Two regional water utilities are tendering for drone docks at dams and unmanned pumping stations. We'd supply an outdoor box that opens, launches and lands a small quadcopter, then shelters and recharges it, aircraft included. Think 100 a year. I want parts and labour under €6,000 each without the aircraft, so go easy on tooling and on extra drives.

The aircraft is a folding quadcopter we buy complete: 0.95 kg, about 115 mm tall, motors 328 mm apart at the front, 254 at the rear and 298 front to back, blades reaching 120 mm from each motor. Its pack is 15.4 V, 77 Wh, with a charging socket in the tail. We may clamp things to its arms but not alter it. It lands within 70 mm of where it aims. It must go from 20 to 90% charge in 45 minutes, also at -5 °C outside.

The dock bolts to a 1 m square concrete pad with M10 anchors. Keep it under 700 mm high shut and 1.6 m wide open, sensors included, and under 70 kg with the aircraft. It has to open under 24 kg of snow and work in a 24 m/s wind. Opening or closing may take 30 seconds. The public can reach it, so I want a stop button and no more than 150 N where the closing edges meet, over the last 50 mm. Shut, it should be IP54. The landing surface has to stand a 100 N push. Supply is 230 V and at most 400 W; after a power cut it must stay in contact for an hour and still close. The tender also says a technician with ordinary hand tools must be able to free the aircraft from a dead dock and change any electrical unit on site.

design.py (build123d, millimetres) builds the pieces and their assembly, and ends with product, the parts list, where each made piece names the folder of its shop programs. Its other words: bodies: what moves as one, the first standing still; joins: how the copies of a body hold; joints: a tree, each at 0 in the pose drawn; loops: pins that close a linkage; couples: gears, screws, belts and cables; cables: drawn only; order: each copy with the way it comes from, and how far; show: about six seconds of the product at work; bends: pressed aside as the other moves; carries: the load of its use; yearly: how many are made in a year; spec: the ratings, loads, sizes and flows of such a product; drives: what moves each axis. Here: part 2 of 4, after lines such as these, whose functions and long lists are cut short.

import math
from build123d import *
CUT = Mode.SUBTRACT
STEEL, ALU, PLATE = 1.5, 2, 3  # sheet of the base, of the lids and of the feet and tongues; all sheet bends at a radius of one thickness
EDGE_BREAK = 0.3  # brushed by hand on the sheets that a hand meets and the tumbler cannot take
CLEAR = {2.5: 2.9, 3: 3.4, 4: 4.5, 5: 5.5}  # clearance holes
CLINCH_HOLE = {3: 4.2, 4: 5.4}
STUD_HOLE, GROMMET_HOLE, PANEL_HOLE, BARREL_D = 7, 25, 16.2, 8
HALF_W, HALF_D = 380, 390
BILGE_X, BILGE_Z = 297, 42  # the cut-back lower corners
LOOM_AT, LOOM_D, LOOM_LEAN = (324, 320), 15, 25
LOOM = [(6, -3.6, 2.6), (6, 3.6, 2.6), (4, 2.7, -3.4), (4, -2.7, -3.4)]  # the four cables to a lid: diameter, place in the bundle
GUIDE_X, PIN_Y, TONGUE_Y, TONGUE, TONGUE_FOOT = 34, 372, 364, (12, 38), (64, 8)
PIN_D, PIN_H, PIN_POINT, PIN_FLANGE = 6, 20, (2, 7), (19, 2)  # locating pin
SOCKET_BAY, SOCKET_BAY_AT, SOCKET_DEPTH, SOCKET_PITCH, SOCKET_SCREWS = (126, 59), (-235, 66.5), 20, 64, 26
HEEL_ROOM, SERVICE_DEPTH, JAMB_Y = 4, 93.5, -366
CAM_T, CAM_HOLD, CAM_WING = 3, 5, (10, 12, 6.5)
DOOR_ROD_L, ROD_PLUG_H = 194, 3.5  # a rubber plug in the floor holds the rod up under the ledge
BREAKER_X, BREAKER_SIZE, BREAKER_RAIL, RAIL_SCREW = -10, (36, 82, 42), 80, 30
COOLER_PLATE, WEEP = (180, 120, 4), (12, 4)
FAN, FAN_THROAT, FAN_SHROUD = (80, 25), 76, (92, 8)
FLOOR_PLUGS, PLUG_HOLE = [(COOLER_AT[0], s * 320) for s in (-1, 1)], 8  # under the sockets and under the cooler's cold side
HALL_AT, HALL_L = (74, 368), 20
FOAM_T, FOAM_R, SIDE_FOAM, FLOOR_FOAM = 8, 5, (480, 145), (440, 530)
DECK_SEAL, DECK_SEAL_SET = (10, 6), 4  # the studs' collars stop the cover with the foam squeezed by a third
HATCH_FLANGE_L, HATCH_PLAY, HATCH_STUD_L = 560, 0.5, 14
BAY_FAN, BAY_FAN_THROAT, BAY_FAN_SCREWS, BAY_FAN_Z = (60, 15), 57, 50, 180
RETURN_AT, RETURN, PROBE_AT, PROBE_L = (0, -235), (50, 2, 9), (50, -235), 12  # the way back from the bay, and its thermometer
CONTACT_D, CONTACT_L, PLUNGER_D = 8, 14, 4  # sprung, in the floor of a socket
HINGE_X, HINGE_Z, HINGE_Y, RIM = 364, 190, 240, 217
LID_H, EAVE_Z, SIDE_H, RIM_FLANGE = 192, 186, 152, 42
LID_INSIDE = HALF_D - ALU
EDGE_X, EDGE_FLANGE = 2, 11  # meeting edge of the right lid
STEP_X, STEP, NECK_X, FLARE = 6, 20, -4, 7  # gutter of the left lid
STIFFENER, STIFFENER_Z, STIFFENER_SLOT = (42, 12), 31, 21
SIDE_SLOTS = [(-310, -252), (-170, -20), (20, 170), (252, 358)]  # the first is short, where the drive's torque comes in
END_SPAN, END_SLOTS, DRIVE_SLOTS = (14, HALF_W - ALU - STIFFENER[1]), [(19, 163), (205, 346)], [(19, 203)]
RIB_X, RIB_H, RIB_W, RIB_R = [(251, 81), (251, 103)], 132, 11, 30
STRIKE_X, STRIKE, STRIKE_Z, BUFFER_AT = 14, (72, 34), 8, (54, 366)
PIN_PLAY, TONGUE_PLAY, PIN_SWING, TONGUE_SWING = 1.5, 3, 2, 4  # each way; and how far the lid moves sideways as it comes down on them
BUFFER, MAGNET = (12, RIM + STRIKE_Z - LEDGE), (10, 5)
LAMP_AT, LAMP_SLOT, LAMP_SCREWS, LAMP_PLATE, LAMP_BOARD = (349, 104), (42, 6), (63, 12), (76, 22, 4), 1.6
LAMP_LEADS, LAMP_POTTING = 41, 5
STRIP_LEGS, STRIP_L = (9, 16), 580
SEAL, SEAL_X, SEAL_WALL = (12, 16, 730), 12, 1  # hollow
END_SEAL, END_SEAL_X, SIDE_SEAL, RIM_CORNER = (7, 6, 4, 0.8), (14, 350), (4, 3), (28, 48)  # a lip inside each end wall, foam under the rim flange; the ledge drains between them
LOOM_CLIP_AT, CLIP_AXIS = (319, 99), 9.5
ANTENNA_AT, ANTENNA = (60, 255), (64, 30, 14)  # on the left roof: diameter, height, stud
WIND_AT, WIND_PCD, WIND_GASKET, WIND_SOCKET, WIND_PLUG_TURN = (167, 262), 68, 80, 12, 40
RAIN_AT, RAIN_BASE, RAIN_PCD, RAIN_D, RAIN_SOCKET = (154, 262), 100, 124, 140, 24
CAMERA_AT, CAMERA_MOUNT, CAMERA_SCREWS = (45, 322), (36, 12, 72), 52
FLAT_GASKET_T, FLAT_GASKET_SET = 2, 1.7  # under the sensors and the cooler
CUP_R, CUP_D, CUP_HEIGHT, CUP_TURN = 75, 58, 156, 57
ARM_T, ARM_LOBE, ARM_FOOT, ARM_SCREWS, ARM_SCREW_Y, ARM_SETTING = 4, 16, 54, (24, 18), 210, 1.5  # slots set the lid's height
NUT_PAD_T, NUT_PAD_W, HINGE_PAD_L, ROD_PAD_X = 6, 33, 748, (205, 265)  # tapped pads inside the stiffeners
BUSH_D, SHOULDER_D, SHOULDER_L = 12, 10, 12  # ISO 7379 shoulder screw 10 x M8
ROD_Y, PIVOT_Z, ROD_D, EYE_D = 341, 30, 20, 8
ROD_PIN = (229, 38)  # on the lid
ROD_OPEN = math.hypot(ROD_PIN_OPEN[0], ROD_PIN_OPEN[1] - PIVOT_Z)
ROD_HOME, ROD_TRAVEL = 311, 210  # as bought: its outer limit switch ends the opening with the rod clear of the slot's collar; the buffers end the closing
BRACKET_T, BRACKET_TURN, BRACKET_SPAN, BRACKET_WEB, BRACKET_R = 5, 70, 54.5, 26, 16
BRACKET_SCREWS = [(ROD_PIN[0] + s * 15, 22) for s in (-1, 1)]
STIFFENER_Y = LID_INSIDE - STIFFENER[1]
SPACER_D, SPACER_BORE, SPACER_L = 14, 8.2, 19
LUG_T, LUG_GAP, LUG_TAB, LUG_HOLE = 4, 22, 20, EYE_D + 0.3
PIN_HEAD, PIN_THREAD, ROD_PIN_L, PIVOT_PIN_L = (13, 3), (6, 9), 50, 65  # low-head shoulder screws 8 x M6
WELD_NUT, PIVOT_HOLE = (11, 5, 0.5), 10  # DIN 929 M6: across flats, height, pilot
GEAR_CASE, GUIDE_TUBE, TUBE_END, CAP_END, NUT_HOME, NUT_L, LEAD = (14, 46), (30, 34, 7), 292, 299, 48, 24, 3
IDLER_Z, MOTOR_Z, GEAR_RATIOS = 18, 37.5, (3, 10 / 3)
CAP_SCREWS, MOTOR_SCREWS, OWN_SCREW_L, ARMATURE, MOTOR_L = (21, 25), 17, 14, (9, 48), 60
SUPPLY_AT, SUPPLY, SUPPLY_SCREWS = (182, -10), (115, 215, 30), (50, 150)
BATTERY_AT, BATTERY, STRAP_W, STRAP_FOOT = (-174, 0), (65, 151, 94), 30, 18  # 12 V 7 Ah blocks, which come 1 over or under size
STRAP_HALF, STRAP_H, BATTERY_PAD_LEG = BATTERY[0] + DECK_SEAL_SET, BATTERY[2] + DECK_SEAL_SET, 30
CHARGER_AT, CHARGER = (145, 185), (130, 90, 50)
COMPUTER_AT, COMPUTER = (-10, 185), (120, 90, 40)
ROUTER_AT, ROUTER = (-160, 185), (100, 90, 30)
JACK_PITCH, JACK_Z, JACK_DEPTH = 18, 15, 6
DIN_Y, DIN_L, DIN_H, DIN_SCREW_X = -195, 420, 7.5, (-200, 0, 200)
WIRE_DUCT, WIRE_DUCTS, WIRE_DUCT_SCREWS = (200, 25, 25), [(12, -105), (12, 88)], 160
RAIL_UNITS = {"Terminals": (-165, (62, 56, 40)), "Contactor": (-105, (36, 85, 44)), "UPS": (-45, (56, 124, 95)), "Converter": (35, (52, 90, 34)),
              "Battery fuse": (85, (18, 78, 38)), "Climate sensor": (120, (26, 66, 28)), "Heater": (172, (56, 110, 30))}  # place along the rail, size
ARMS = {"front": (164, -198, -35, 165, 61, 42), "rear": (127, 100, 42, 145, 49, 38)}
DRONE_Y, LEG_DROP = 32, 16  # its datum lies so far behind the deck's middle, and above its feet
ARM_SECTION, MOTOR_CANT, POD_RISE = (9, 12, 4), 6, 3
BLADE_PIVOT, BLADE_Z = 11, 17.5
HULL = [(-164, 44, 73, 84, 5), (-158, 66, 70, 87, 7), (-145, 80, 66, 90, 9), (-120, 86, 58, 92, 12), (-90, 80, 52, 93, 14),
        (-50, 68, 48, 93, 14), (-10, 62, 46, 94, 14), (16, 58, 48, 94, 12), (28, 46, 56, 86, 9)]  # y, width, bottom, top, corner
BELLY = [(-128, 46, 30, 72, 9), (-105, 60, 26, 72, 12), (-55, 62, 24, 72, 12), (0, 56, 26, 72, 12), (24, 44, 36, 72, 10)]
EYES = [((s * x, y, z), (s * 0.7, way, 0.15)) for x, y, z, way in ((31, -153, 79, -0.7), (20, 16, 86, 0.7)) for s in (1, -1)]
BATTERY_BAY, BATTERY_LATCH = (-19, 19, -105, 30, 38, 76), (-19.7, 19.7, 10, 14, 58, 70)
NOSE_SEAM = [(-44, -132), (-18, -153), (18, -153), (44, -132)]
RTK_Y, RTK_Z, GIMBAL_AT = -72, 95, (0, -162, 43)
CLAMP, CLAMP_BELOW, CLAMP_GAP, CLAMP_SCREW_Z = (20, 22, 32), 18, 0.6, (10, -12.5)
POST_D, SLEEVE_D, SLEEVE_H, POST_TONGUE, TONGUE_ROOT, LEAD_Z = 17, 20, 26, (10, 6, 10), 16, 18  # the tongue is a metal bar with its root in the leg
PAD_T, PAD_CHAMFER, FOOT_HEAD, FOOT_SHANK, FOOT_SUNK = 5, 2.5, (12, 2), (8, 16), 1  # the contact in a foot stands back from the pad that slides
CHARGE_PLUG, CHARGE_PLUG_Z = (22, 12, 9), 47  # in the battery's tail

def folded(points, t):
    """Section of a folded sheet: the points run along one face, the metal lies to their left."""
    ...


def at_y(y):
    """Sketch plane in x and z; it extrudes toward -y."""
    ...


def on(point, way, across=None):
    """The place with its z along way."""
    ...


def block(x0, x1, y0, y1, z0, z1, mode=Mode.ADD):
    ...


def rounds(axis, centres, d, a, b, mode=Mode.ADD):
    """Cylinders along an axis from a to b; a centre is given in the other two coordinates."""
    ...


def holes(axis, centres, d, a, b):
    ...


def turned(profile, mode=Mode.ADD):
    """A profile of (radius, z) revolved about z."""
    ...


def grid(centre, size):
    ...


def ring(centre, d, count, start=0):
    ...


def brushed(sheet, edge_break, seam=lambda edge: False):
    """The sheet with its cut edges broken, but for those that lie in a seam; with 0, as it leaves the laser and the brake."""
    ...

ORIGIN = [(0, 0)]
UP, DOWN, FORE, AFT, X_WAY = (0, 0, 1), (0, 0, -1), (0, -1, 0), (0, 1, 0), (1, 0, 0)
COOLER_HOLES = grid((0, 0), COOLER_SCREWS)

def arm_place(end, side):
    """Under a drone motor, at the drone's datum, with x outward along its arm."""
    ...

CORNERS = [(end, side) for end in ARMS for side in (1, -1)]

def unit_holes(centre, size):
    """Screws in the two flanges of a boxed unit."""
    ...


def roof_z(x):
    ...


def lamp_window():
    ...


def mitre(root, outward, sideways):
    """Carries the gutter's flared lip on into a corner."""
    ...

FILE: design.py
def end_wall(gutter, side):
    """An end wall at side * y, with the meeting edge folded on: a plain flange, or the gutter."""
    neck = HALF_D - STEP
    edge = [(STEP_X, HALF_D), (STEP_X, neck), (NECK_X, neck), (NECK_X - FLARE, neck + FLARE)] if gutter else [(EDGE_X, HALF_D), (EDGE_X, HALF_D - EDGE_FLANGE)]
    flat, window = edge[0][0] + 2.5 * ALU, lamp_window()
    with BuildPart() as wall:
        with BuildSketch():
            add(folded([(HALF_W, HALF_D)] + edge, ALU))
        extrude(amount=roof_z(flat))
        with BuildSketch(at_y(HALF_D)):
            Polygon((flat, roof_z(flat)), (BILGE_X, EAVE_Z), (HALF_W, SIDE_H), (HALF_W, LID_H), (flat, LID_H), align=None)
            with Locations(LAMP_AT):
                add(window)
        extrude(amount=ALU, mode=CUT)
        if gutter:
            block(-STEP, STEP_X + ALU, neck - STEP, neck + 1.5 * ALU, LID_H - STEP, LID_H, CUT)
            block(-STEP, 0, neck, HALF_D, LID_H - STEP, LID_H, CUT)
            mitre(Vector(NECK_X, neck, LID_H - STEP), Vector(AFT), Vector(UP) * 0.8)
        if side < 0:
            mirror(about=Plane.XZ, mode=Mode.REPLACE)
    return wall.part


def make_right_rear_wall(edge_break=EDGE_BREAK):
    return brushed(end_wall(False, 1), edge_break)


def make_right_front_wall(edge_break=EDGE_BREAK):
    return brushed(end_wall(False, -1), edge_break)


def make_left_front_wall(edge_break=EDGE_BREAK):
    return brushed(end_wall(True, 1), edge_break)


def make_left_rear_wall(edge_break=EDGE_BREAK):
    return brushed(end_wall(True, -1), edge_break)


def stiffener_slots(slots):
    return [Pos((a + b) / 2, 0) * RectangleRounded(b - a, STIFFENER_SLOT, 3, mode=Mode.PRIVATE) for a, b in slots]


def stiffener(span, slots, drilled=()):
    """A slotted channel along x; its back is z = 0 and its legs point to -z."""
    half, high = STIFFENER[0] / 2, STIFFENER[1]
    with BuildPart() as channel:
        with BuildSketch(Plane.YZ.offset(span[0])):
            add(folded([(half, -high), (half, 0), (-half, 0), (-half, -high)], ALU))
        extrude(amount=span[1] - span[0])
        with BuildSketch():
            add(stiffener_slots(slots))
            for centres, d in drilled:
                with Locations(*[(x, z - STIFFENER_Z) for x, z in centres]):
                    Circle(d / 2)
        extrude(amount=-ALU, mode=CUT)
    return channel.part


ARM_HOLES = [(s * y, z) for s in (1, -1) for y, z in grid((ARM_SCREW_Y, STIFFENER_Z), ARM_SCREWS)]


def make_side_stiffener():
    return stiffener((-LID_INSIDE, LID_INSIDE), SIDE_SLOTS, [(ARM_HOLES, CLEAR[5])])


def make_end_stiffener():
    return stiffener(END_SPAN, END_SLOTS)


def make_drive_stiffener():
    return stiffener(END_SPAN, DRIVE_SLOTS, [(BRACKET_SCREWS, CLEAR[5]), ([ROD_PIN], EYE_D + 1)])


def make_corner_bulkhead():
    """Closes the side stiffener where the drive stiffener meets it and hands it the lid's torque"""
    with BuildPart() as bulkhead:
        with BuildSketch() as outline:
            Rectangle(STIFFENER[0] - 2 * ALU, STIFFENER[1] - ALU, align=(Align.CENTER, Align.MIN))
            fillet(outline.vertices().group_by(Axis.Y)[-1], ALU)
        extrude(amount=ALU)
    return bulkhead.part


HINGE_PAD_HOLES, ROD_PAD_HOLES = ([(x, z - STIFFENER_Z) for x, z in screws] for screws in (ARM_HOLES, BRACKET_SCREWS))


def nut_pad(start, end, screws):
    """Lies in a stiffener, placed as that is; it holds the screws and spreads their load to both legs."""
    block(start, end, -NUT_PAD_W / 2, NUT_PAD_W / 2, -ALU - NUT_PAD_T, -ALU)
    holes("z", screws, 5, -ALU - NUT_PAD_T, -ALU)  # tapped M5


def make_hinge_pad():
    """Runs from hinge to hinge and on to both corners, and braces the side stiffener, whose slots it shares, against twist"""
    with BuildPart() as pad:
        nut_pad(-HINGE_PAD_L / 2, HINGE_PAD_L / 2, HINGE_PAD_HOLES)
        with BuildSketch(Plane.XY.offset(-ALU)):
            add(stiffener_slots(SIDE_SLOTS))
        extrude(amount=-NUT_PAD_T, mode=CUT)
    return pad.part


def make_rod_pad():
    with BuildPart() as pad:
        nut_pad(*ROD_PAD_X, ROD_PAD_HOLES)
        holes("z", [(ROD_PIN[0], ROD_PIN[1] - STIFFENER_Z)], PIN_THREAD[0] + 1, -ALU - NUT_PAD_T, -ALU)  # room for the rod pin's tip
    return pad.part


def make_lid_rib(edge_break=EDGE_BREAK):
    with BuildPart() as rib:
        with BuildSketch() as outline:
            Rectangle(2 * LID_INSIDE, RIB_H, align=(Align.CENTER, Align.MAX))
            chamfer(outline.vertices().group_by(Axis.Y)[-1], 4)  # clears the corner weld
            with Locations((0, -RIB_W)):
                RectangleRounded(2 * (LID_INSIDE - RIB_W), 2 * RIB_H, RIB_R, align=(Align.CENTER, Align.MAX), mode=CUT)
        extrude(amount=ALU)
    return brushed(rib.part, edge_break)


def strike(y, length, width, swing):
    """Lies under an end stiffener. Its slot allows for the lid's swing and for the scatter of two weldments; the hole seats a magnet."""
    with BuildPart() as plate:
        with BuildSketch() as outline:
            with Locations((STRIKE_X, 0)):
                Rectangle(*STRIKE, align=(Align.MIN, Align.MAX))
            fillet(outline.vertices().group_by(Axis.Y)[0], 4)
            with Locations((GUIDE_X - swing / 2, y - LID_INSIDE)):
                RectangleRounded(length + swing, width, 2, mode=CUT)
            with Locations((HALL_AT[0], HALL_AT[1] - LID_INSIDE)):
                Circle(MAGNET[0] / 2 + 0.1, mode=CUT)
        extrude(amount=ALU)
    return plate.part


def make_strike():
    return strike(PIN_Y, PIN_D + 2 * PIN_PLAY, PIN_D + 2 * PIN_PLAY, PIN_SWING)


def make_tongue_strike():
    return strike(TONGUE_Y, TONGUE[0] + 2 * TONGUE_PLAY, PLATE + 2 * TONGUE_PLAY, TONGUE_SWING)


CAMERA_HOLES = [(s * CAMERA_SCREWS / 2, 0) for s in (-1, 1)]


def make_camera_mount():
    width, high, length = CAMERA_MOUNT
    with BuildPart() as mount:
        with BuildSketch(Plane.YZ):
            add(folded([(width / 2, -high), (width / 2, 0), (-width / 2, 0), (-width / 2, -high)], ALU))
        extrude(amount=length / 2, both=True)
        holes("z", CAMERA_HOLES, CLINCH_HOLE[4], -ALU, 0)
    return mount.part


def hinge_arm(side):
    """About the hinge axis y; z runs into the lid. The foot is folded toward the lid's middle."""
    rise, seat = RIM - HINGE_Z, HALF_W - ALU - STIFFENER[1] - HINGE_X
    start, end, back, relief = rise + 12, rise + 56, -25, seat - 2 * ARM_T - 1
    with BuildPart() as arm:
        with BuildSketch(Plane.XY.offset(start)):
            add(folded([(seat, -ARM_FOOT), (seat, ARM_T / 2), (back, ARM_T / 2)], ARM_T))
        extrude(amount=end - start)
        with BuildSketch(Plane.XZ):
            Circle(ARM_LOBE)
            Polygon((-ARM_LOBE, 0), (7, 0), (7, start - 5), (relief, start - 5), (relief, start), (back, start), (back, rise + 5), (back + 5, rise), align=None)
            Circle(BUSH_D / 2, mode=CUT)
        extrude(amount=ARM_T / 2, both=True)
        fillet(arm.edges().filter_by(Axis.Y).group_by(Axis.X)[0].sort_by(Axis.Z)[-1], 5)
        with BuildSketch(Plane.YZ.offset(seat)):
            with Locations(*grid((ARM_SCREW_Y - HINGE_Y, rise + STIFFENER_Z), ARM_SCREWS)):
                SlotCenterToCenter(2 * ARM_SETTING, CLEAR[5], rotation=90)
        extrude(amount=-ARM_T, mode=CUT)
        if side < 0:
            mirror(about=Plane.XZ, mode=Mode.REPLACE)
    return arm.part


def make_drive_hinge_arm():
    return hinge_arm(1)


def make_far_hinge_arm():
    return hinge_arm(-1)


BRACKET = Pos(ROD_PIN[0], STIFFENER_Y, ROD_PIN[1]) * Rot(0, -BRACKET_TURN, 0)


def make_rod_bracket():
    """A clevis about the rod pin, y; the long cheek is screwed to the stiffener."""
    screws = [(BRACKET.inverse() * Pos(x, STIFFENER_Y, z)).position for x, z in BRACKET_SCREWS]
    with BuildPart() as bracket:
        with BuildSketch():
            add(folded([(0, -BRACKET_SPAN), (BRACKET_WEB, -BRACKET_SPAN), (BRACKET_WEB, 0), (0, 0)], BRACKET_T))
        extrude(amount=BRACKET_R, both=True)
        rounds("y", ORIGIN, 2 * BRACKET_R, -BRACKET_SPAN, BRACKET_T - BRACKET_SPAN)
        with BuildSketch(Plane.XZ) as cheek:
            Polygon((0, BRACKET_R), (-28, BRACKET_R), (-28, 2), (-17, -28), (0, -28), align=None)
            fillet(cheek.vertices().filter_by(lambda v: v.X < -1 or v.Y < 0), 5)
        extrude(amount=BRACKET_T)
        holes("y", ORIGIN, LUG_HOLE, -BRACKET_SPAN, -BRACKET_T - 1)
        holes("y", ORIGIN, PIN_THREAD[0], -BRACKET_T, 0)  # tapped M6
        holes("y", [(p.X, p.Z) for p in screws], CLEAR[5], -BRACKET_T, 0)
    return bracket.part


def make_rod_spacer():
    with BuildPart() as spacer:
        rounds("z", ORIGIN, SPACER_D, 0, SPACER_L)
        chamfer(spacer.edges().filter_by(GeomType.CIRCLE), 0.5)
        holes("z", ORIGIN, SPACER_BORE, 0, SPACER_L)
    return spacer.part


LAMP_PLATE_HOLES = grid((0, 0), LAMP_SCREWS)


def make_lamp_plate():
    """Perforated heat sink and nut plate behind a lamp."""
    with BuildPart() as plate:
        with BuildSketch():
            RectangleRounded(LAMP_PLATE[0], LAMP_PLATE[1], 3)
            with GridLocations(14, 11, 4, 2):
                Circle(2, mode=CUT)
            with GridLocations(14, 0, 3, 1):
                Circle(2.5, mode=CUT)
        extrude(amount=LAMP_PLATE[2])
        holes("z", LAMP_PLATE_HOLES, 2.5, 0, LAMP_PLATE[2])  # tapped M2.5
    return plate.part


SLOPE = Vector(BILGE_X - HALF_W, EAVE_Z - SIDE_H).normalized()
COVE = (HALF_W - ALU, SIDE_H - ALU * (1 - SLOPE.Y) / -SLOPE.X)  # where side and slope meet inside
STRIP_SECTION = [(0, -leg) for leg in STRIP_LEGS] + [(SLOPE.X * leg, SLOPE.Y * leg) for leg in STRIP_LEGS[::-1]]


def make_cable_strip():
    """Bridges the lid's corner over the lamp cable."""
    with BuildPart() as strip:
        with BuildSketch():
            Polygon(*STRIP_SECTION[::-1], align=None)
        extrude(amount=STRIP_L / 2, both=True)
    return strip.part


def roof_gasket(outer, bore, screws, size):
    with BuildPart() as gasket:
        with BuildSketch():
            Circle(outer / 2)
            Circle(bore / 2, mode=CUT)
            with Locations(*screws):
                Circle(CLEAR[size] / 2, mode=CUT)
        extrude(amount=FLAT_GASKET_T)
    return gasket.part


WIND_RING, RAIN_RING = ring((0, 0), WIND_PCD, 4, 45), ring((0, 0), RAIN_PCD, 6, 30)


def make_wind_gasket():
    return roof_gasket(WIND_GASKET, 30, WIND_RING, 4)


def make_rain_gasket():
    return roof_gasket(RAIN_D, RAIN_BASE + 2, RAIN_RING, 3)


# ---------------------------------------------------------------- the drone's legs

def leg_post(end):
    """Stands on its pad at z = 0; the contact is glued in from below, the tongue from above."""
    top = LEG_DROP + ARMS[end][4] - CLAMP_BELOW - PAD_T
    bore, deep = FOOT_SHANK[0] / 2 + 0.1, LEAD_Z + 2
    with BuildPart() as post:
        turned([(bore + 0.5, 0), (SLEEVE_D / 2, 0), (SLEEVE_D / 2, SLEEVE_H), (POST_D / 2, SLEEVE_H + 4), (POST_D / 2, top), (0, top), (0, deep + bore), (bore, deep), (bore, 0.5)])
        block(-POST_TONGUE[0] / 2 - 0.1, POST_TONGUE[0] / 2 + 0.1, -POST_TONGUE[1] / 2 - 0.1, POST_TONGUE[1] / 2 + 0.1, top - TONGUE_ROOT, top, CUT)
        holes("y", [(0, LEAD_Z)], 4.5, -SLEEVE_D, SLEEVE_D)  # the contact's lead
    return post.part


def make_front_leg():
    return leg_post("front")


def make_rear_leg():
    return leg_post("rear")


def make_leg_tongue():
    """Joins a leg to its clamp and takes the bending of a hard landing; z = 0 is the middle of the drone's arm"""
    length, width, high = POST_TONGUE
    with BuildPart() as tongue:
        block(-length / 2, length / 2, -width / 2, width / 2, -CLAMP_BELOW - TONGUE_ROOT, high - CLAMP_BELOW)
        holes("y", [(0, CLAMP_SCREW_Z[1])], 2.5, -width, width)
    return tongue.part


def clamp_half(screw_hole, counterbore):
    """One half of the block round an arm (x) and the tongue of its leg; the split is y = 0."""
    length, width, high = CLAMP
    with BuildPart() as half:
        with BuildSketch(Plane.YZ) as outline:
            with Locations((CLAMP_GAP / 2, -CLAMP_BELOW)):
                Rectangle((width - CLAMP_GAP) / 2, high, align=Align.MIN)
            chamfer(outline.vertices().group_by(Axis.X)[-1], 2.5)
            RectangleRounded(*ARM_SECTION, mode=CUT)
        extrude(amount=length / 2, both=True)
        chamfer(half.edges().filter_by(Axis.Z).group_by(Axis.Y)[-1], 2)
        with BuildSketch(Plane.XZ):  # its top falls away at both ends
            top = high - CLAMP_BELOW
            Polygon((length / 2, top - 5), (length / 2, top), (length / 2 - 5, top), align=None)
            mirror(about=Plane.YZ)
        extrude(amount=-width, mode=CUT)
        block(-POST_TONGUE[0] / 2 - 0.2, POST_TONGUE[0] / 2 + 0.2, 0, POST_TONGUE[1] / 2, -CLAMP_BELOW, POST_TONGUE[2] - CLAMP_BELOW + 0.3, CUT)
        holes("y", [(0, z) for z in CLAMP_SCREW_Z], screw_hole, 0, width)
        if counterbore:
            holes("y", [(0, z) for z in CLAMP_SCREW_Z], 4.8, width / 2 - counterbore, width)
    return half.part


CLAMP_HEAD_DEPTH = 4


def make_clamp_jaw():
    return clamp_half(1.8, 0)


def make_clamp_cap():
    return clamp_half(2.5, CLAMP_HEAD_DEPTH)


def make_leg_pad():
    """Slides down the funnel, whose slope of 0.25 is well over its friction of 0.1; the contact's head holds it on"""
    out, head, shank, ledge = SLEEVE_D / 2, FOOT_HEAD[0] / 2 + 0.1, FOOT_SHANK[0] / 2 + 0.1, FOOT_SUNK + FOOT_HEAD[1]
    with BuildPart() as pad:
        turned([(head, 0), (out - PAD_CHAMFER, 0), (out, PAD_CHAMFER), (out, PAD_T), (shank, PAD_T), (shank, ledge), (head, ledge)])
    return pad.part


def make_foot_contact():
    """The head's face is z = 0; the lead is soldered to the shank's end"""
    head, shank, end = FOOT_HEAD[0] / 2, FOOT_SHANK[0] / 2, FOOT_HEAD[1] + FOOT_SHANK[1]
    with BuildPart() as contact:
        turned([(0, 0), (head, 0), (head, FOOT_HEAD[1]), (shank, FOOT_HEAD[1]), (shank, end - 0.5), (shank - 0.5, end), (0, end)])
    return contact.part


# ---------------------------------------------------------------- bought: the actuator, along x from its rear eye

CAP_HOLES, MOTOR_HOLES = grid((0, 0), CAP_SCREWS), [(s * MOTOR_SCREWS / 2, MOTOR_Z) for s in (-1, 1)]


def make_actuator_case():
    """Gear case with the rear eye, and the guide tube."""
    back, front = GEAR_CASE
    with BuildPart() as case:
        with BuildSketch(Plane.YZ.offset(back)):
            with Locations((0, MOTOR_Z / 2)):
                SlotCenterToCenter(MOTOR_Z, 38, rotation=90)
        extrude(amount=front - back)
        with BuildSketch(Plane.YZ.offset(front)):
            RectangleRounded(*GUIDE_TUBE)
        extrude(amount=TUBE_END - front)
        rounds("y", ORIGIN, 18, -10, 10)
        block(0, back, -10, 10, -9, 9)
        chamfer([edge for edge in case.edges().filter_by(GeomType.CIRCLE) if edge.center().X < 0], 1)
        holes("y", ORIGIN, EYE_D + 0.05, -10, 10)
        with BuildSketch(Plane.YZ.offset(back + 4)):
            with Locations((0, MOTOR_Z / 2)):
                SlotCenterToCenter(MOTOR_Z, 33, rotation=90)
        extrude(amount=18, mode=CUT)
        holes("x", ORIGIN, 12, back + 22, NUT_HOME)
        holes("x", ORIGIN, 22, front - 7, front)  # bearing seat
        holes("x", [(0, IDLER_Z)], 4.06, back + 1, back + 25)
        holes("x", [(0, MOTOR_Z)], 3.26, back + 22, front)
        holes("x", ORIGIN, 24, NUT_HOME, TUBE_END)
        holes("x", MOTOR_HOLES, CLEAR[2.5], back + 22, front)
        holes("x", CAP_HOLES, 2.5, TUBE_END - 9, TUBE_END)
        block(NUT_HOME, TUBE_END, -4, 4, 0, 15.5, CUT)  # keyway for the nut and the limit switches
    return case.part


NUT_OUT, NUT_END = NUT_HOME + ROD_OPEN - ROD_HOME, NUT_HOME + ROD_TRAVEL + NUT_L


def make_actuator_cap():
    with BuildPart() as cap:
        with BuildSketch(Plane.YZ.offset(TUBE_END)):
            RectangleRounded(32, 36, 7)
        extrude(amount=CAP_END - TUBE_END)
        rounds("x", ORIGIN, 24, NUT_END, TUBE_END)
        holes("x", CAP_HOLES, CLEAR[2.5], TUBE_END, CAP_END)
        holes("x", ORIGIN, ROD_D + 0.1, NUT_END, CAP_END)
    return cap.part


def make_actuator_motor():
    with BuildPart() as motor:
        rounds("x", [(0, MOTOR_Z)], 36, GEAR_CASE[1], GEAR_CASE[1] + MOTOR_L)
        rounds("x", [(0, MOTOR_Z)], 30, GEAR_CASE[1] + MOTOR_L, GEAR_CASE[1] + MOTOR_L + 10)  # Hall encoder
        holes("x", [(0, MOTOR_Z)], 3.26, GEAR_CASE[1], GEAR_CASE[1] + MOTOR_L - 4)
        holes("x", MOTOR_HOLES, 2.5, GEAR_CASE[1], GEAR_CASE[1] + 6)
        holes("x", [(0, MOTOR_Z)], 24, GEAR_CASE[1] + ARMATURE[0] - 0.1, GEAR_CASE[1] + ARMATURE[1] + 0.1)
    return motor.part


def make_actuator_pinion():
    """On the shaft of the armature."""
    with BuildPart() as pinion:
        rounds("x", ORIGIN, 3.2, GEAR_CASE[0] + 14, GEAR_CASE[1] + MOTOR_L - 4.1)
        rounds("x", ORIGIN, 8.9, GEAR_CASE[0] + 14, GEAR_CASE[0] + 21.9)
        rounds("x", ORIGIN, 23, GEAR_CASE[1] + ARMATURE[0], GEAR_CASE[1] + ARMATURE[1])
    return pinion.part


def make_actuator_idler():
    back = GEAR_CASE[0]
    with BuildPart() as idler:
        rounds("x", ORIGIN, 4, back + 1.1, back + 24.9)
        rounds("x", ORIGIN, 8.9, back + 4.5, back + 14)
        rounds("x", ORIGIN, 29.9, back + 14, back + 21)
    return idler.part


def make_actuator_lead_screw():
    back, front = GEAR_CASE
    with BuildPart() as screw:
        rounds("x", ORIGIN, 26.9, back + 4.1, back + 13)
        rounds("x", ORIGIN, 6, back + 13, back + 22)
        rounds("x", ORIGIN, 8, back + 22, front)
        rounds("x", ORIGIN, 10, front, TUBE_END - 4)
    return screw.part


def make_actuator_bearing():
    with BuildPart() as bearing:
        rounds("x", ORIGIN, 22, GEAR_CASE[1] - 7, GEAR_CASE[1])
        holes("x", ORIGIN, 8.05, GEAR_CASE[1] - 7, GEAR_CASE[1])
    return bearing.part


def make_actuator_nut():
    with BuildPart() as nut:
        rounds("x", ORIGIN, 23.9, NUT_OUT, NUT_OUT + NUT_L)
        block(NUT_OUT + 10, NUT_OUT + NUT_L - 10, -3.95, 3.95, 0, 15)
        holes("x", ORIGIN, 10.1, NUT_OUT, NUT_OUT + NUT_L)
    return nut.part


def make_actuator_switch():
    with BuildPart() as switch:
        block(-4.9, 4.9, -4, 4, 12.3, 15.5)
    return switch.part


def make_actuator_rod():
    with BuildPart() as rod:
        rounds("x", ORIGIN, ROD_D, NUT_OUT + NUT_L, ROD_OPEN + 9)
        chamfer(rod.edges().sort_by(Axis.X)[-1], 1)
        holes("x", ORIGIN, 16, NUT_OUT + NUT_L, ROD_OPEN - 20)
        holes("y", [(ROD_OPEN, 0)], EYE_D + 0.05, -ROD_D, ROD_D)
    return rod.part


# ---------------------------------------------------------------- bought: the drone, from its datum

def shell_loft(rows):
    sections = []
    for y, width, low, high, corner in rows:
        with BuildSketch(at_y(y)) as section:
            with Locations((0, (low + high) / 2)):
                RectangleRounded(width, high - low, corner)
        sections.append(section.sketch)
    loft(sections)


def pod_place(end):
    """On top of a motor pod, canted outward."""
    return Pos(0, 0, ARMS[end][4] + POD_RISE) * Rot(0, MOTOR_CANT, 0)


def drone_arm(end):
    length, z = ARMS[end][3:5]
    drop, toe = (z - 14, -19) if end == "front" else (20, 2)
    with BuildPart() as arm:
        for x, grow, dip in ((-length, 3, 0), (-62, 0, 0), (-28, 0, 0), (-6, 0.5, 6)):
            with BuildSketch(Plane.YZ.offset(x)):
                with Locations((0, z - dip)):
                    RectangleRounded(ARM_SECTION[0] + grow, ARM_SECTION[1] + grow, ARM_SECTION[2])
        loft(ruled=True)
        with Locations(pod_place(end)):
            Cone(10, 13.5, 14, align=(Align.CENTER, Align.CENTER, Align.MAX))
        for x, level, size in ((-2, z - 8, (15, 12)), (toe, z - drop, (7, 6))):  # its own foot
            with BuildSketch(Plane.XY.offset(level)):
                with Locations((x, 0)):
                    RectangleRounded(*size, 2.5)
        loft()
    return arm.part


EYE_OUT = 9
LIGHT = Pos(8, 0, -8) * Rot(0, 104, 0)  # on a pod's outer face

def make_airframe():
    arms = {end: drone_arm(end) for end in ARMS}
    with BuildPart() as frame:
        shell_loft(HULL)
        shell_loft(BELLY)
        with Locations(*[on(*eye) for eye in EYES]):
            Cylinder(8.5, 2 * EYE_OUT - 2)
            with Locations((0, 0, EYE_OUT)):
                Cylinder(6, 6, mode=CUT)
        with BuildSketch(Plane.XY.offset(RTK_Z)):  # accessory pad
            with Locations((0, RTK_Y - 8)):
                RectangleRounded(44, 50, 8)
        extrude(amount=-8)
        with BuildSketch(Plane.XY.offset(87)):  # air intake
            with Locations((0, -138)):
                SlotOverall(42, 5)
        extrude(amount=10, mode=CUT)
        with BuildSketch(Plane.XY.offset(85)):  # seam of the nose cap
            Polygon(*NOSE_SEAM, *[(x, y + 0.7) for x, y in NOSE_SEAM[::-1]], align=None)
        extrude(amount=10, mode=CUT)
        for end, side in CORNERS:
            add(arm_place(end, side) * arms[end])
            with Locations(arm_place(end, side) * pod_place(end) * LIGHT * Pos(0, 0, 5)):
                Cylinder(3.5, 10, mode=CUT)
        for sizes in (BATTERY_BAY, BATTERY_LATCH):
            block(*[size + grow for size, grow in zip(sizes, (-0.1, 0.1) * 3)], CUT)
    return frame.part


def charge_plug_nose(mode=Mode.ADD):
    half, tail = CHARGE_PLUG[0] / 2 - 2, BATTERY_BAY[3]
    block(-half, half, tail - 6, tail, CHARGE_PLUG_Z - 3, CHARGE_PLUG_Z + 3, mode)


def make_flight_battery():
    """Slides in from the tail, where it has its charging socket"""
    with BuildPart() as battery:
        block(*BATTERY_BAY)
        chamfer(battery.faces().sort_by(Axis.Y)[-1].edges(), 2)
        block(*BATTERY_LATCH)
        charge_plug_nose(CUT)
    return battery.part


def make_charge_plug():
    width, length, high = CHARGE_PLUG
    with BuildPart() as plug:
        block(-width / 2, width / 2, BATTERY_BAY[3], BATTERY_BAY[3] + length, CHARGE_PLUG_Z - high / 2, CHARGE_PLUG_Z + high / 2)
        charge_plug_nose()
    return plug.part


def make_vision_lens():
    with BuildPart() as lens:
        turned([(0, EYE_OUT - 3), (6, EYE_OUT - 3), (6, EYE_OUT - 1.5), (3.5, EYE_OUT - 1), (2, EYE_OUT), (0, EYE_OUT + 0.3)])
    return lens.part


def make_arm_light():
    with BuildPart() as light:
        rounds("z", ORIGIN, 7, 0, 5)
        fillet(light.edges().sort_by(Axis.Z)[-1], 1.5)
    return light.part


def make_rtk_module():
    with BuildPart() as module:
        with BuildSketch() as plate:
            Polygon((-12, -40), (12, -40), (33, -26), (33, -6), (22, 22), (-22, 22), (-33, -6), (-33, -26), align=None)
            fillet(plate.vertices(), 5)
        extrude(amount=5)
        turned([(0, 5), (23, 5), (21, 8), (17.5, 30), (15.5, 32.5), (0, 33)])
        rounds("z", [(-27, -15), (27, -15)], 8, 5, 13)  # thumb screws
    return module.part


def make_gimbal_yoke():
    reach = BELLY[0][0] - GIMBAL_AT[1]
    with BuildPart() as yoke:
        rounds("y", ORIGIN, 24, reach - 3, reach)  # roll motor
        block(-28, 28, reach - 8, reach - 3, -8, 8)
        block(-13, 13, reach - 8, reach - 1, 8, 15)
        for s in (-1, 1):
            block(s * 23, s * 28, 0, reach - 3, -8, 8)
            rounds("x", ORIGIN, 22, s * 21.6, s * 31)  # tilt motor and its bearing
        holes("x", ORIGIN, 6.06, -29, 29)
    return yoke.part


def make_gimbal_camera():
    with BuildPart() as camera:
        with BuildSketch(at_y(14)):
            RectangleRounded(43, 38, 9)
        extrude(amount=33)
        fillet(camera.edges().group_by(Axis.Y)[-1], 4)
        rounds("x", ORIGIN, 6, -28.9, 28.9)
        for centre, d in (((7, -4), 20), ((-13, -7), 11)):  # wide-angle and thermal lenses
            rounds("y", [centre], d, -20, -19)
            holes("y", [centre], d - 4, -20, -17.5)
        block(1, 13, -19, -18, 8, 15, CUT)  # zoom window
    return camera.part


def make_motor_stator():
    with BuildPart() as stator:
        turned([(1.53, 0), (8, 0), (8, 2), (10.5, 2), (10.5, 10), (5, 10), (5, 11.4), (1.53, 11.4)])
    return stator.part


def make_motor_rotor():
    """The bell with its propeller hub and the two blade pins."""
    pins = [(-BLADE_PIVOT, 0), (BLADE_PIVOT, 0)]
    with BuildPart() as rotor:
        turned([(0, 0.5), (1.5, 0.5), (1.5, 11.5), (11, 11.5), (11, 0.6), (13.5, 0.6), (13.5, 12), (11.5, 13.5), (4.5, 13.5), (4.5, 21), (3, 23), (0, 23)])
        with BuildSketch(Plane.XY.offset(13.5)):
            SlotCenterToCenter(2 * BLADE_PIVOT, 9)
        extrude(amount=BLADE_Z - 15)
        rounds("z", pins, 3, 15, BLADE_Z + 1.5)
        rounds("z", pins, 6, BLADE_Z + 1.5, BLADE_Z + 3)
    return rotor.part


BLADE_ROWS = [(3, 7, 2.2, 0), (14, 13, 2, 10), (24, 20, 1.9, 17), (34, 23, 1.8, 20), (48, 23, 1.6, 18), (66, 20, 1.4, 14),
              (85, 16, 1.2, 11), (102, 11, 1, 9), (109, 5, 0.8, 8)]  # radius, chord, thickness, pitch


def blade(hand):
    with BuildPart() as part:
        for x, chord, thick, pitch in BLADE_ROWS:
            with BuildSketch(Plane.YZ.offset(x).rotated((hand * pitch, 0, 0))):
                with BuildLine():
                    for s in (-1, 1):
                        ThreePointArc((-chord / 2, 0), (0, s * thick / 2), (chord / 2, 0))
                make_face()
        loft(ruled=True)
        rounds("z", ORIGIN, 10, -1.4, 1.4)
        holes("z", ORIGIN, 3.1, -2, 2)
    return part.part


def make_left_hand_blade():
    return blade(-1)


def make_right_hand_blade():
    return blade(1)


# ---------------------------------------------------------------- bought: sensors, switches and units

def make_anemometer_body():
    with BuildPart() as body:
        turned([(0, 0), (WIND_GASKET / 2, 0), (WIND_GASKET / 2, 10), (28, 10), (28, 40), (32, 46), (32, 84), (29, 93), (22, 100), (9, 103), (9, 108), (3.03, 108), (3.03, 60), (0, 60)])
        rounds("z", ORIGIN, 15, -WIND_SOCKET, 0)
        holes("z", ORIGIN, 12, -WIND_SOCKET, 10 - WIND_SOCKET)
        holes("z", WIND_RING, 4, 0, 8)
    return body.part


def make_anemometer_rotor():
    with BuildPart() as cup:
        turned([(0, 29), (CUP_D / 2, 4), (CUP_D / 2, 0), (CUP_D / 2 - 1.5, 0), (CUP_D / 2 - 1.5, 3.3), (0, 27)])
    with BuildPart() as rotor:
        turned([(0, 60.1), (3, 60.1), (3, 108.2), (12, 108.2), (13, 112), (9.5, 117), (9.5, CUP_HEIGHT + 6), (6, CUP_HEIGHT + 11), (0, CUP_HEIGHT + 12)])
        with PolarLocations(0, 3):
            rounds("x", [(0, CUP_HEIGHT)], 7, 0, CUP_R - CUP_D / 2 + 1)
            with Locations(on((CUP_R, 2, CUP_HEIGHT), FORE)):
                add(cup.part)
    return rotor.part


def make_rain_sensor():
    r = RAIN_BASE / 2
    with BuildPart() as sensor:
        turned([(0, -RAIN_SOCKET), (r - 4, -RAIN_SOCKET), (r, 4 - RAIN_SOCKET), (r, 0), (RAIN_D / 2, 0), (RAIN_D / 2, 14), (0, 14)])
        with BuildSketch(Plane.XZ):  # the sensing dome
            with BuildLine():
                Polyline((0, 40), (0, 14), (RAIN_D / 2, 14))
                TangentArc((0, 40), (RAIN_D / 2, 14), tangent=(1, 0))
            make_face()
        revolve(axis=Axis.Z)
        rounds("z", ring((0, 0), 72, 6), 6, -RAIN_SOCKET - 2, -RAIN_SOCKET)  # its own screws
        holes("z", RAIN_RING, 3, 0, 9)
        holes("z", ORIGIN, 12, -RAIN_SOCKET, 10 - RAIN_SOCKET)
    return sensor.part


def make_sensor_plug():
    with BuildPart() as plug:
        turned([(0, 9), (6, 9), (6, 0), (8, 0), (8, -12), (6.5, -13), (6.5, -24), (4, -30), (0, -30)])
    return plug.part


def make_wind_plug():
    """Angled; the cable leaves along +x."""
    with BuildPart() as plug:
        turned([(0, 9), (6, 9), (6, 0), (8, 0), (8, -9), (6.5, -10), (6.5, -22), (0, -22)])
        rounds("x", [(0, -15)], 11, 0, 24)
    return plug.part


def make_inline_connector():
    with BuildPart() as connector:
        turned([(0, -22), (4, -22), (6.5, -10), (8, -9), (8, 9), (6.5, 10), (4, 22), (0, 22)])
    return connector.part


def make_lid_camera():
    """A box camera in its stirrup; it looks along +z."""
    with BuildPart() as camera:
        block(-CAMERA_SCREWS / 2 - 6, CAMERA_SCREWS / 2 + 6, -9, 9, 0, 2)
        for s in (-1, 1):
            block(s * 18, s * 19.5, -8, 8, 2, 44)
            block(s * 18, s * 19.5, -2, 2, 8, 26, CUT)
        with BuildSketch(Plane.XY.offset(30)):
            RectangleRounded(36.2, 36, 2)
        extrude(amount=18)
        turned([(0, 48), (9, 48), (9, 54), (6, 55), (6, 63), (8, 63), (8, 71), (5, 71), (5, 69.5), (0, 70)])
        holes("z", CAMERA_HOLES, CLEAR[4], 0, 2)
    return camera.part


def make_lamp():
    with BuildPart() as lamp:
        with BuildSketch():
            RectangleRounded(LAMP_PLATE[0] - 4, LAMP_PLATE[1] - 3, 2)
            with Locations(*LAMP_PLATE_HOLES):
                Circle(CLEAR[2.5] / 2, mode=CUT)
        extrude(amount=LAMP_BOARD)
        with BuildSketch():
            SlotOverall(LAMP_SLOT[0] - 1, LAMP_SLOT[1] - 1)
        extrude(amount=-1.5)
        block(LAMP_PLATE[0] / 2 - 3, LAMP_LEADS + 2.5, -6, 6, 0, LAMP_BOARD)
        block(LAMP_LEADS - 2.5, LAMP_LEADS + 2.5, -6, 6, 0, LAMP_POTTING)  # the leads are potted here
    return lamp.part


def snap_barrel(sheet, above, below):
    """A sensor that is pushed into a hole; its flange lies on z = 0, on a seal."""
    r = BARREL_D / 2
    with BuildPart() as sensor:
        turned([(0, -below), (r - 0.3, -below), (r - 0.3, -sheet - 3), (r + 0.4, -sheet), (r, -sheet), (r, 0), (r + 2, 0), (r + 2, 2), (0, 2)])
        rounds("z", ORIGIN, 4, 0, above)
    return sensor.part


def make_hall_switch():
    return snap_barrel(STEEL, 2, HALL_L)


def make_bay_probe():
    return snap_barrel(ALU, PROBE_L, 10)


def make_sounder():
    with BuildPart() as sounder:
        turned([(0, -30), (10.5, -30), (10.5, -16), (11, -16), (11, 0), (15, 0), (14, 5), (0, 5)])
        holes("z", ring((0, 0), 12, 6), 2.5, 3, 5)
    return sounder.part


def make_deck_connector():
    """Sealed in the pan's wall, with a plug on each side."""
    with BuildPart() as connector:
        turned([(0, -32), (5, -32), (7, -26), (7, -12), (8, -12), (8, 0), (10.5, 0), (10.5, 3), (8, 3), (8, 22), (5, 28), (0, 28)])
    return connector.part


def make_seat_contact():
    r = CONTACT_D / 2
    with BuildPart() as contact:
        turned([(0, -CONTACT_L - 2), (2, -CONTACT_L - 2), (2, -CONTACT_L), (r, -CONTACT_L), (r, 0), (r + 1, 0), (r + 1, 0.5),
                (PLUNGER_D / 2, 0.5), (PLUNGER_D / 2 - 0.5, FOOT_SUNK), (0, FOOT_SUNK)])
    return contact.part


def make_stop_body():
    with BuildPart() as body:
        turned([(0, -44), (10.5, -44), (10.5, -16), (11, -16), (11, 0), (14.5, 0), (14.5, 12), (7.05, 12), (7.05, 7), (8.05, 7), (8.05, 1), (0, 1)])
    return body.part


def make_stop_head():
    with BuildPart() as head:
        turned([(0, 5), (8, 5), (8, 7), (7, 7), (7, 18), (18, 18), (20, 20), (20, 28), (18, 31), (10, 33), (0, 33.5)])
    return head.part


def make_stop_hood():
    with BuildPart() as hood:
        for radius, start, end, mode in ((36, 0, 34, Mode.ADD), (32.5, 2, 34, CUT)):
            with BuildSketch(Plane.XY.offset(start)):
                Circle(radius)
                Rectangle(2 * radius, radius, align=(Align.CENTER, Align.MAX))
            extrude(amount=end - start, mode=mode)
        block(-40, 40, -40, -21, 0, 34, CUT)
        holes("z", ORIGIN, 22.3, 0, 2)
    return hood.part


def make_push_button():
    with BuildPart() as button:
        turned([(0, -24), (6.5, -24), (6.5, -12), (8, -12), (8, 0), (9.5, 0), (9, 1.8), (6.5, 1.8), (6.5, 1.2), (6, 1.2), (6, 2), (0, 2)])
    return button.part


def make_service_port():
    with BuildPart() as port:
        turned([(0, -20), (8, -20), (8, 0), (10, 0), (10, 2), (0, 2)])
        with BuildSketch(Plane.XY.offset(2)):
            SlotOverall(8.9, 3.2)  # USB-C
        extrude(amount=-7, mode=CUT)
    return port.part


def nut(d, across, high):
    with BuildPart() as part:
        with BuildSketch():
            RegularPolygon(across / 2, 6, major_radius=False)
            Circle(d / 2, mode=CUT)
        extrude(amount=high)
    return part.part


def make_socket():
    with BuildPart() as socket:
        with BuildSketch():
            RectangleRounded(34, 34, 3)
        extrude(amount=3)
        turned([(0, -20), (11.5, -20), (11.5, 3), (13, 3), (13, 9), (12, 9), (12, 20), (9, 20), (9, 6), (0, 6)])
        holes("z", grid((0, 0), (SOCKET_SCREWS, SOCKET_SCREWS)), CLEAR[3], 0, 3)
    return socket.part


def make_socket_cap():
    with BuildPart() as cap:
        turned([(11.3, 12), (14, 12), (14, 23), (13, 24), (0, 24), (0, 20), (11.3, 20)])
        rounds("z", [(0, -14)], 7, 21, 24)  # pull tab
    return cap.part


def make_lock_barrel():
    with BuildPart() as barrel:
        turned([(5.05, -18), (9.5, -18), (9.5, 0), (15, 0), (14, 3), (10, 5), (5.05, 5)])
        for s in (-1, 1):
            block(s * 8, s * 10, -10, 10, -18, 0, CUT)
    return barrel.part


CAM_SEAT, CAM_SQUARE = HALF_D + JAMB_Y + STEEL, CAM_T - 0.2


def make_lock_handle():
    with BuildPart() as handle:
        turned([(0, -CAM_SEAT), (7, -CAM_SEAT), (7, -18.1), (5, -18.1), (5, 5.1), (8, 5.1), (7, 13), (0, 15)])
        block(-3.5, 3.5, -3.5, 3.5, -CAM_SEAT - CAM_SQUARE, -CAM_SEAT)
        with BuildSketch(Plane.YZ):
            with Locations((0, 17)):
                Ellipse(21, 9)
        wing = extrude(amount=4, both=True, mode=Mode.PRIVATE)
        add(wing.fillet(3, wing.edges().filter_by(GeomType.ELLIPSE)))
        holes("z", ORIGIN, 4, -CAM_SEAT - CAM_SQUARE, -CAM_SEAT + 9)
    return handle.part


def make_antenna():
    """A low dome; the roof is its ground plane."""
    across, high, stud = ANTENNA
    with BuildPart() as antenna:
        turned([(0, -stud), (8, -stud), (8, 0), (across / 2, 0), (across / 2 - 3, high), (0, high)])
        fillet(antenna.edges().sort_by(Axis.Z)[-1], 12)
    return antenna.part


def grommet_body(bore):
    r = GROMMET_HOLE / 2
    turned([(bore / 2, 1.5), (r + 1, 1.5), (r + 2, 0), (r, 0), (r, -STEEL), (r + 1, -STEEL), (r - 0.5, -STEEL - 2), (bore / 2, -STEEL - 2)])


def make_grommet():
    with BuildPart() as grommet:
        grommet_body(GROMMET_HOLE - 4)
    return grommet.part


def make_loom_grommet():
    """Slit to each of its four bores, which grip and seal one cable each."""
    with BuildPart() as grommet:
        grommet_body(0)
        for d, aside, above in LOOM:
            with Locations(Rot(0, LOOM_LEAN, 0) * Pos(-aside, -above)):
                Cylinder(d / 2, 20, mode=CUT)
    return grommet.part


def make_well_grommet():
    with BuildPart() as grommet:
        grommet_body(5)
    return grommet.part


def clip_ring():
    rounds("x", [(0, CLIP_AXIS)], LOOM_D + 3, -4, 4)
    holes("x", [(0, CLIP_AXIS)], LOOM_D + 1, -4, 4)


def make_loom_clip():
    with BuildPart() as clip:
        block(-10, 10, -10, 10, 0, 1.5)
        clip_ring()
    return clip.part


def make_rib_clip():
    """Pushed on a rib, whose edge is z = 0."""
    with BuildPart() as clip:
        block(-3, 3, -5, 5, -8, 1.5)
        block(-ALU / 2, ALU / 2, -5, 5, -8, 0, CUT)
        clip_ring()
    return clip.part


def make_lid_seal():
    """A thin hollow profile, so that the lid's own weight closes it from end to end."""
    with BuildPart() as seal:
        with BuildSketch():
            RectangleRounded(*SEAL[:2], 4)
            RectangleRounded(SEAL[0] - 2 * SEAL_WALL, SEAL[1] - 2 * SEAL_WALL, 4 - SEAL_WALL, mode=CUT)
        extrude(amount=SEAL[2] / 2, both=True)
    return seal.part


def make_end_seal():
    """Stuck to y = 0; z = 0 is the lid's rim, and the ledge bends the lip up."""
    land, reach, drop, t = END_SEAL
    with BuildPart() as seal:
        with BuildSketch(Plane.YZ):
            add(folded([(-reach, -drop), (0, 0), (0, land)], t))
        extrude(amount=(END_SEAL_X[1] - END_SEAL_X[0]) / 2, both=True)
    return seal.part


def make_side_seal():
    """Follows the edge of the rim flange; it stops short of where it would rub on the base's shoulder."""
    tip, (run, rise), corner = HALF_W - RIM_FLANGE, RIM_CORNER, END_SEAL_X[1]
    end = LID_INSIDE - rise + rise * (corner - tip) / run
    edge = [(corner, -end), (tip, rise - LID_INSIDE), (tip, LID_INSIDE - rise), (corner, end)]
    with BuildPart() as seal:
        with BuildSketch():
            Polygon(*[(x + SIDE_SEAL[0], y) for x, y in edge], *edge[::-1], align=None)
        extrude(amount=-SIDE_SEAL[1])
    return seal.part


def make_drain_plug():
    """Lets water out and air through, round a baffle."""
    r = PLUG_HOLE / 2
    with BuildPart() as plug:
        turned([(0, -3), (r + 2, -3), (r + 2, 0), (r, 0), (r, STEEL), (r + 0.5, STEEL), (r - 0.5, STEEL + 1), (2, STEEL + 1), (2, -2), (0, -2)])
        block(-r - 2, r + 2, -1, 1, -2, -1, CUT)
    return plug.part


def make_rod_plug():
    r = PLUG_HOLE / 2
    with BuildPart() as plug:
        turned([(0, -2), (r + 2, -2), (r + 2, 0), (r, 0), (r, STEEL), (r + 0.8, STEEL), (r - 0.5, STEEL + ROD_PLUG_H), (0, STEEL + ROD_PLUG_H)])
    return plug.part


def fins(length, width, z0, z1, root):
    """A heat sink from its base at z0, with fins along x to z1."""
    block(-length / 2, length / 2, -width / 2, width / 2, z0, z0 + root)
    with Locations((0, 0, (z0 + z1) / 2)):
        with GridLocations(0, (width - 2) / 10, 1, 11):
            Box(length, 2, abs(z1 - z0))


def make_cooler():
    """Thermoelectric air-to-air unit: the cold side is +z."""
    with BuildPart() as cooler:
        Box(*COOLER_PLATE, align=(Align.CENTER, Align.CENTER, Align.MIN))
        fins(120, 82, 4, 29, 5)
        fins(146, 92, 0, -33, -8)
        holes("z", COOLER_HOLES, CLEAR[4], 0, 4)
    return cooler.part


def axial_fan(size, throat, screws):
    across, deep = size
    with BuildPart() as fan:
        with BuildSketch():
            RectangleRounded(across, across, 5)
            Circle(throat / 2, mode=CUT)
            with GridLocations(screws, screws, 2, 2):
                Circle(CLEAR[4] / 2, mode=CUT)
        extrude(amount=deep)
        rounds("z", ORIGIN, 0.4 * across, 0, deep - 2)
        with PolarLocations(0, 2, angular_range=180):
            block(-throat / 2 - 1, throat / 2 + 1, -2, 2, 0, 2)
        with Locations((0, 0, deep / 2 + 0.5)):
            with PolarLocations(0.32 * throat, 7):
                Box(0.3 * throat, 0.68 * deep, 1.2, rotation=(40, 0, 0))
    return fan.part


def make_cooler_fan():
    return axial_fan(FAN, FAN_THROAT, 71.5)


def make_bay_fan():
    return axial_fan(BAY_FAN, BAY_FAN_THROAT, BAY_FAN_SCREWS)


def make_fan_shroud():
    """Closes the gap between the outer fan and the wall, so that it draws only fresh air."""
    with BuildPart() as shroud:
        with BuildSketch():
            RectangleRounded(FAN_SHROUD[0], FAN_SHROUD[0], FOAM_R)
            Circle(FAN_THROAT / 2, mode=CUT)
        extrude(amount=FAN_SHROUD[1])
    return shroud.part


def make_power_supply():
    w, length, high = SUPPLY
    with BuildPart() as supply:
        block(-w / 2, w / 2, -length / 2, length / 2, 0, high)
        block(-w / 2 + 2, w / 2 - 2, -length / 2, 16 - length / 2, 18, high, CUT)
        with Locations((0, 8 - length / 2, 18)):
            with GridLocations(9.5, 0, 9, 1):  # screw terminals
                Cylinder(3.2, 4)
        holes("z", [(10, 55)], 56, high - 3, high)
        rounds("z", [(10, 55)], 24, high - 3, high - 0.5)
        holes("z", grid((0, 0), SUPPLY_SCREWS), 4, 0, 6)
    return supply.part


def make_battery():
    with BuildPart() as battery:
        with BuildSketch(Plane.XZ):
            RectangleRounded(BATTERY[0], BATTERY[2], 2, align=(Align.CENTER, Align.MIN))
        extrude(amount=BATTERY[1] / 2, both=True)
        for s in (-1, 1):  # 6.3 mm tabs
            block(s * 22 - 3.15, s * 22 + 3.15, 12 - BATTERY[1] / 2, 12.8 - BATTERY[1] / 2, BATTERY[2], BATTERY[2] + 7)
    return battery.part


def make_battery_pad():
    """A length of the hatch seal's tape lines the top of the strap and is squeezed by a third"""
    width, thick = DECK_SEAL
    with BuildPart() as pad:
        with BuildSketch(Plane.XZ) as lining:
            Rectangle(2 * STRAP_HALF, BATTERY_PAD_LEG, align=(Align.CENTER, Align.MAX))
            fillet(lining.vertices().group_by(Axis.Y)[-1], STEEL)
            with Locations((0, -thick)):
                Rectangle(2 * (STRAP_HALF - thick), BATTERY_PAD_LEG, align=(Align.CENTER, Align.MAX), mode=CUT)
        extrude(amount=width / 2, both=True)
    return pad.part


def boxed_unit(size, ribs):
    """A cased unit with two flanges, and four sockets in each long face."""
    length, width, high = size
    with BuildPart() as unit:
        block(-length / 2, length / 2, -width / 2, width / 2, 0, high)
        block(-length / 2, length / 2, -width / 2 - 12, width / 2 + 12, 0, 2)
        if ribs:
            with Locations((0, 0, high)):
                with GridLocations(10, 0, ribs, 1):
                    Box(6, width, 12, mode=CUT)
        with Locations((0, 0, JACK_Z)):
            with GridLocations(JACK_PITCH, width, 4, 2):
                Box(14, 2 * JACK_DEPTH, 12, mode=CUT)
        holes("z", unit_holes((0, 0), size), CLEAR[4], 0, 2)
    return unit.part


def make_charger():
    return boxed_unit(CHARGER, 12)


def make_computer():
    return boxed_unit(COMPUTER, 11)


def make_router():
    return boxed_unit(ROUTER, 0)


def din_rail(length, screws):
    """EN 60715 TS35 x 7.5."""
    with BuildPart() as rail:
        block(-length / 2, length / 2, -13.5, 13.5, 0, DIN_H)
        block(-length / 2, length / 2, -17.5, 17.5, DIN_H - 1, DIN_H)
        block(-length / 2, length / 2, -12.5, 12.5, 1, DIN_H, CUT)
        holes("z", [(x, 0) for x in screws], CLEAR[4], 0, 1)
    return rail.part


def make_tray_rail():
    return din_rail(DIN_L, DIN_SCREW_X)


def make_breaker_rail():
    return din_rail(BREAKER_RAIL, (-RAIL_SCREW, RAIL_SCREW))


def rail_unit(width, length, high, nose=0, ways=2, toggle=False):
    """A unit that clips on a TS35 rail, whose face is z = 0; its terminals lie along both ends."""
    with BuildPart() as unit:
        block(-width / 2, width / 2, -length / 2, length / 2, -5, high)
        block(-width / 2, width / 2, -17, 17, -5, 0, CUT)
        block(-width / 2, width / 2, -17.5, 17.5, -1, 0, CUT)
        block(-width / 2, width / 2, -17.5, 17.5, -5, -2.5, CUT)
        if nose:
            block(-width / 2, width / 2, -22.5, 22.5, high, high + nose)
        if toggle:
            block(3 - width / 2, width / 2 - 3, -2, 6, high + nose, high + nose + 7)
        with Locations((0, 0, high)):
            with GridLocations(width / ways, length - 16, ways, 2):
                Cylinder(min(3, width / ways / 3), 8, mode=CUT)
    return unit.part


def make_breaker():
    return rail_unit(*BREAKER_SIZE, 22, toggle=True)


def make_surge_protector():
    return rail_unit(*BREAKER_SIZE, 18)


def make_terminals():
    return rail_unit(*RAIL_UNITS["Terminals"][1], ways=12)


def make_contactor():
    return rail_unit(*RAIL_UNITS["Contactor"][1], 16)


def make_ups():
    return rail_unit(*RAIL_UNITS["UPS"][1], ways=4)


def make_converter():
    return rail_unit(*RAIL_UNITS["Converter"][1], 16, ways=4)


def make_battery_fuse():
    return rail_unit(*RAIL_UNITS["Battery fuse"][1], 18, ways=1)


def make_climate_sensor():
    return rail_unit(*RAIL_UNITS["Climate sensor"][1], ways=4)


def make_heater():
    return rail_unit(*RAIL_UNITS["Heater"][1], 34)


def make_wire_duct():
    length, width, high = WIRE_DUCT
    with BuildPart() as duct:
        block(-length / 2, length / 2, -width / 2, width / 2, 0, high)
        block(-length / 2, length / 2, 1.5 - width / 2, width / 2 - 1.5, 2, high, CUT)
        with Locations((0, 0, high)):
            with GridLocations(12.5, 0, 15, 1):
                Box(6, width, 2 * high - 14, mode=CUT)
        holes("z", [(s * WIRE_DUCT_SCREWS / 2, 0) for s in (-1, 1)], CLEAR[4], 0, 2)
    return duct.part


# ---------------------------------------------------------------- bought: fasteners

BUTTON_HEADS = {2.5: (4.7, 1.4, 1.5), 3: (5.7, 1.65, 2), 4: (7.6, 2.2, 2.5), 5: (9.5, 2.75, 3)}  # across, high, key


def socket_recess(top, key, deep):
    with BuildSketch(Plane.XY.offset(top)) as hexagon:
        RegularPolygon(key / 2, 6, major_radius=False)
    extrude(hexagon.sketch, -deep, mode=CUT)


def button_screw(d, length):
    across, high, key = BUTTON_HEADS[d]
    with BuildPart() as screw:
        turned([(0, -length), (0.38 * d, -length), (d / 2, 0.12 * d - length), (d / 2, 0), (across / 2, 0), (across / 2, 0.15 * high),
                (0.45 * across, 0.42 * high), (0.22 * across + 0.3, high), (0, high)])
        socket_recess(high, key, 0.6 * high)
    return screw.part


def make_clamp_screw():
    with BuildPart() as screw:
        turned([(0, -16), (0.2, -16), (1.1, -14.2), (1.1, 0), (2.1, 0), (2.1, 1), (1.4, 1.8), (0, 1.8)])
        with PolarLocations(0, 2, angular_range=180):
            block(-1, 1, -0.25, 0.25, 0.8, 1.8, CUT)
    return screw.part


def make_shoulder_screw():
    with BuildPart() as screw:
        r = SHOULDER_D / 2 - 0.015
        turned([(0, 7), (7.5, 7), (8, 6.5), (8, 0), (r, 0), (r, -SHOULDER_L), (4, -SHOULDER_L), (4, -SHOULDER_L - 12), (3, -SHOULDER_L - 13), (0, -SHOULDER_L - 13)])
        socket_recess(7, 5, 4)
    return screw.part


def actuator_pin(length):
    (across, high), (d, thread_l), r = PIN_HEAD, PIN_THREAD, EYE_D / 2 - 0.015
    with BuildPart() as screw:
        turned([(0, high), (across / 2 - 0.5, high), (across / 2, high - 0.5), (across / 2, 0), (r, 0), (r, 0.3 - length), (r - 0.3, -length), (d / 2, -length),
                (d / 2, 0.7 - length - thread_l), (d / 2 - 0.7, -length - thread_l), (0, -length - thread_l)])
        socket_recess(high, 4, high)
    return screw.part


def make_rod_pin():
    return actuator_pin(ROD_PIN_L)


def make_pivot_pin():
    """The hand release: unscrewed from outside, it lets the lid be lifted far enough to take out the rod pin."""
    return actuator_pin(PIVOT_PIN_L)


def make_pivot_nut():
    across, high, pilot = WELD_NUT
    with BuildPart() as part:
        add(nut(PIN_THREAD[0], across, high))
        turned([(PIN_THREAD[0] / 2, -pilot), (LUG_HOLE / 2 - 0.05, -pilot), (LUG_HOLE / 2 - 0.05, 0), (PIN_THREAD[0] / 2, 0)])
    return part.part


def make_hinge_bush():
    with BuildPart() as bush:
        turned([(5.02, 1), (9, 1), (9, 0), (BUSH_D / 2 + 0.02, 0), (BUSH_D / 2 + 0.02, -3.5), (BUSH_D / 2 - 0.4, -4), (5.02, -4)])
    return bush.part


def clinch_nut(d):
    across, high = {3: (6.3, 1.5), 4: (7.9, 2)}[d]
    with BuildPart() as part:
        turned([(d / 2, -0.9), (CLINCH_HOLE[d] / 2, -0.9), (CLINCH_HOLE[d] / 2, 0), (across / 2, 0), (across / 2, high), (d / 2, high)])
    return part.part


def washer(bore, across, thick):
    with BuildPart() as part:
        turned([(bore / 2, 0), (across / 2, 0), (across / 2, thick), (bore / 2, thick)])
    return part.part


def make_weld_stud():
    with BuildPart() as stud:
        turned([(0, 0), (3.25, 0), (3.25, 0.8), (2.5, 0.8), (2.5, 7.5), (2, 8), (0, 8)])
    return stud.part


def make_hatch_stud():
    with BuildPart() as stud:
        turned([(0, 0), (4.5, 0), (4.5, DECK_SEAL_SET), (2.5, DECK_SEAL_SET), (2.5, HATCH_STUD_L - 0.5), (2, HATCH_STUD_L), (0, HATCH_STUD_L)])
    return stud.part


def make_flange_nut():
    with BuildPart() as part:
        add(nut(5, 8, 5))
        turned([(2.5, 0), (5.9, 0), (5.9, 1), (4, 1.8), (2.5, 1.8)])
    return part.part
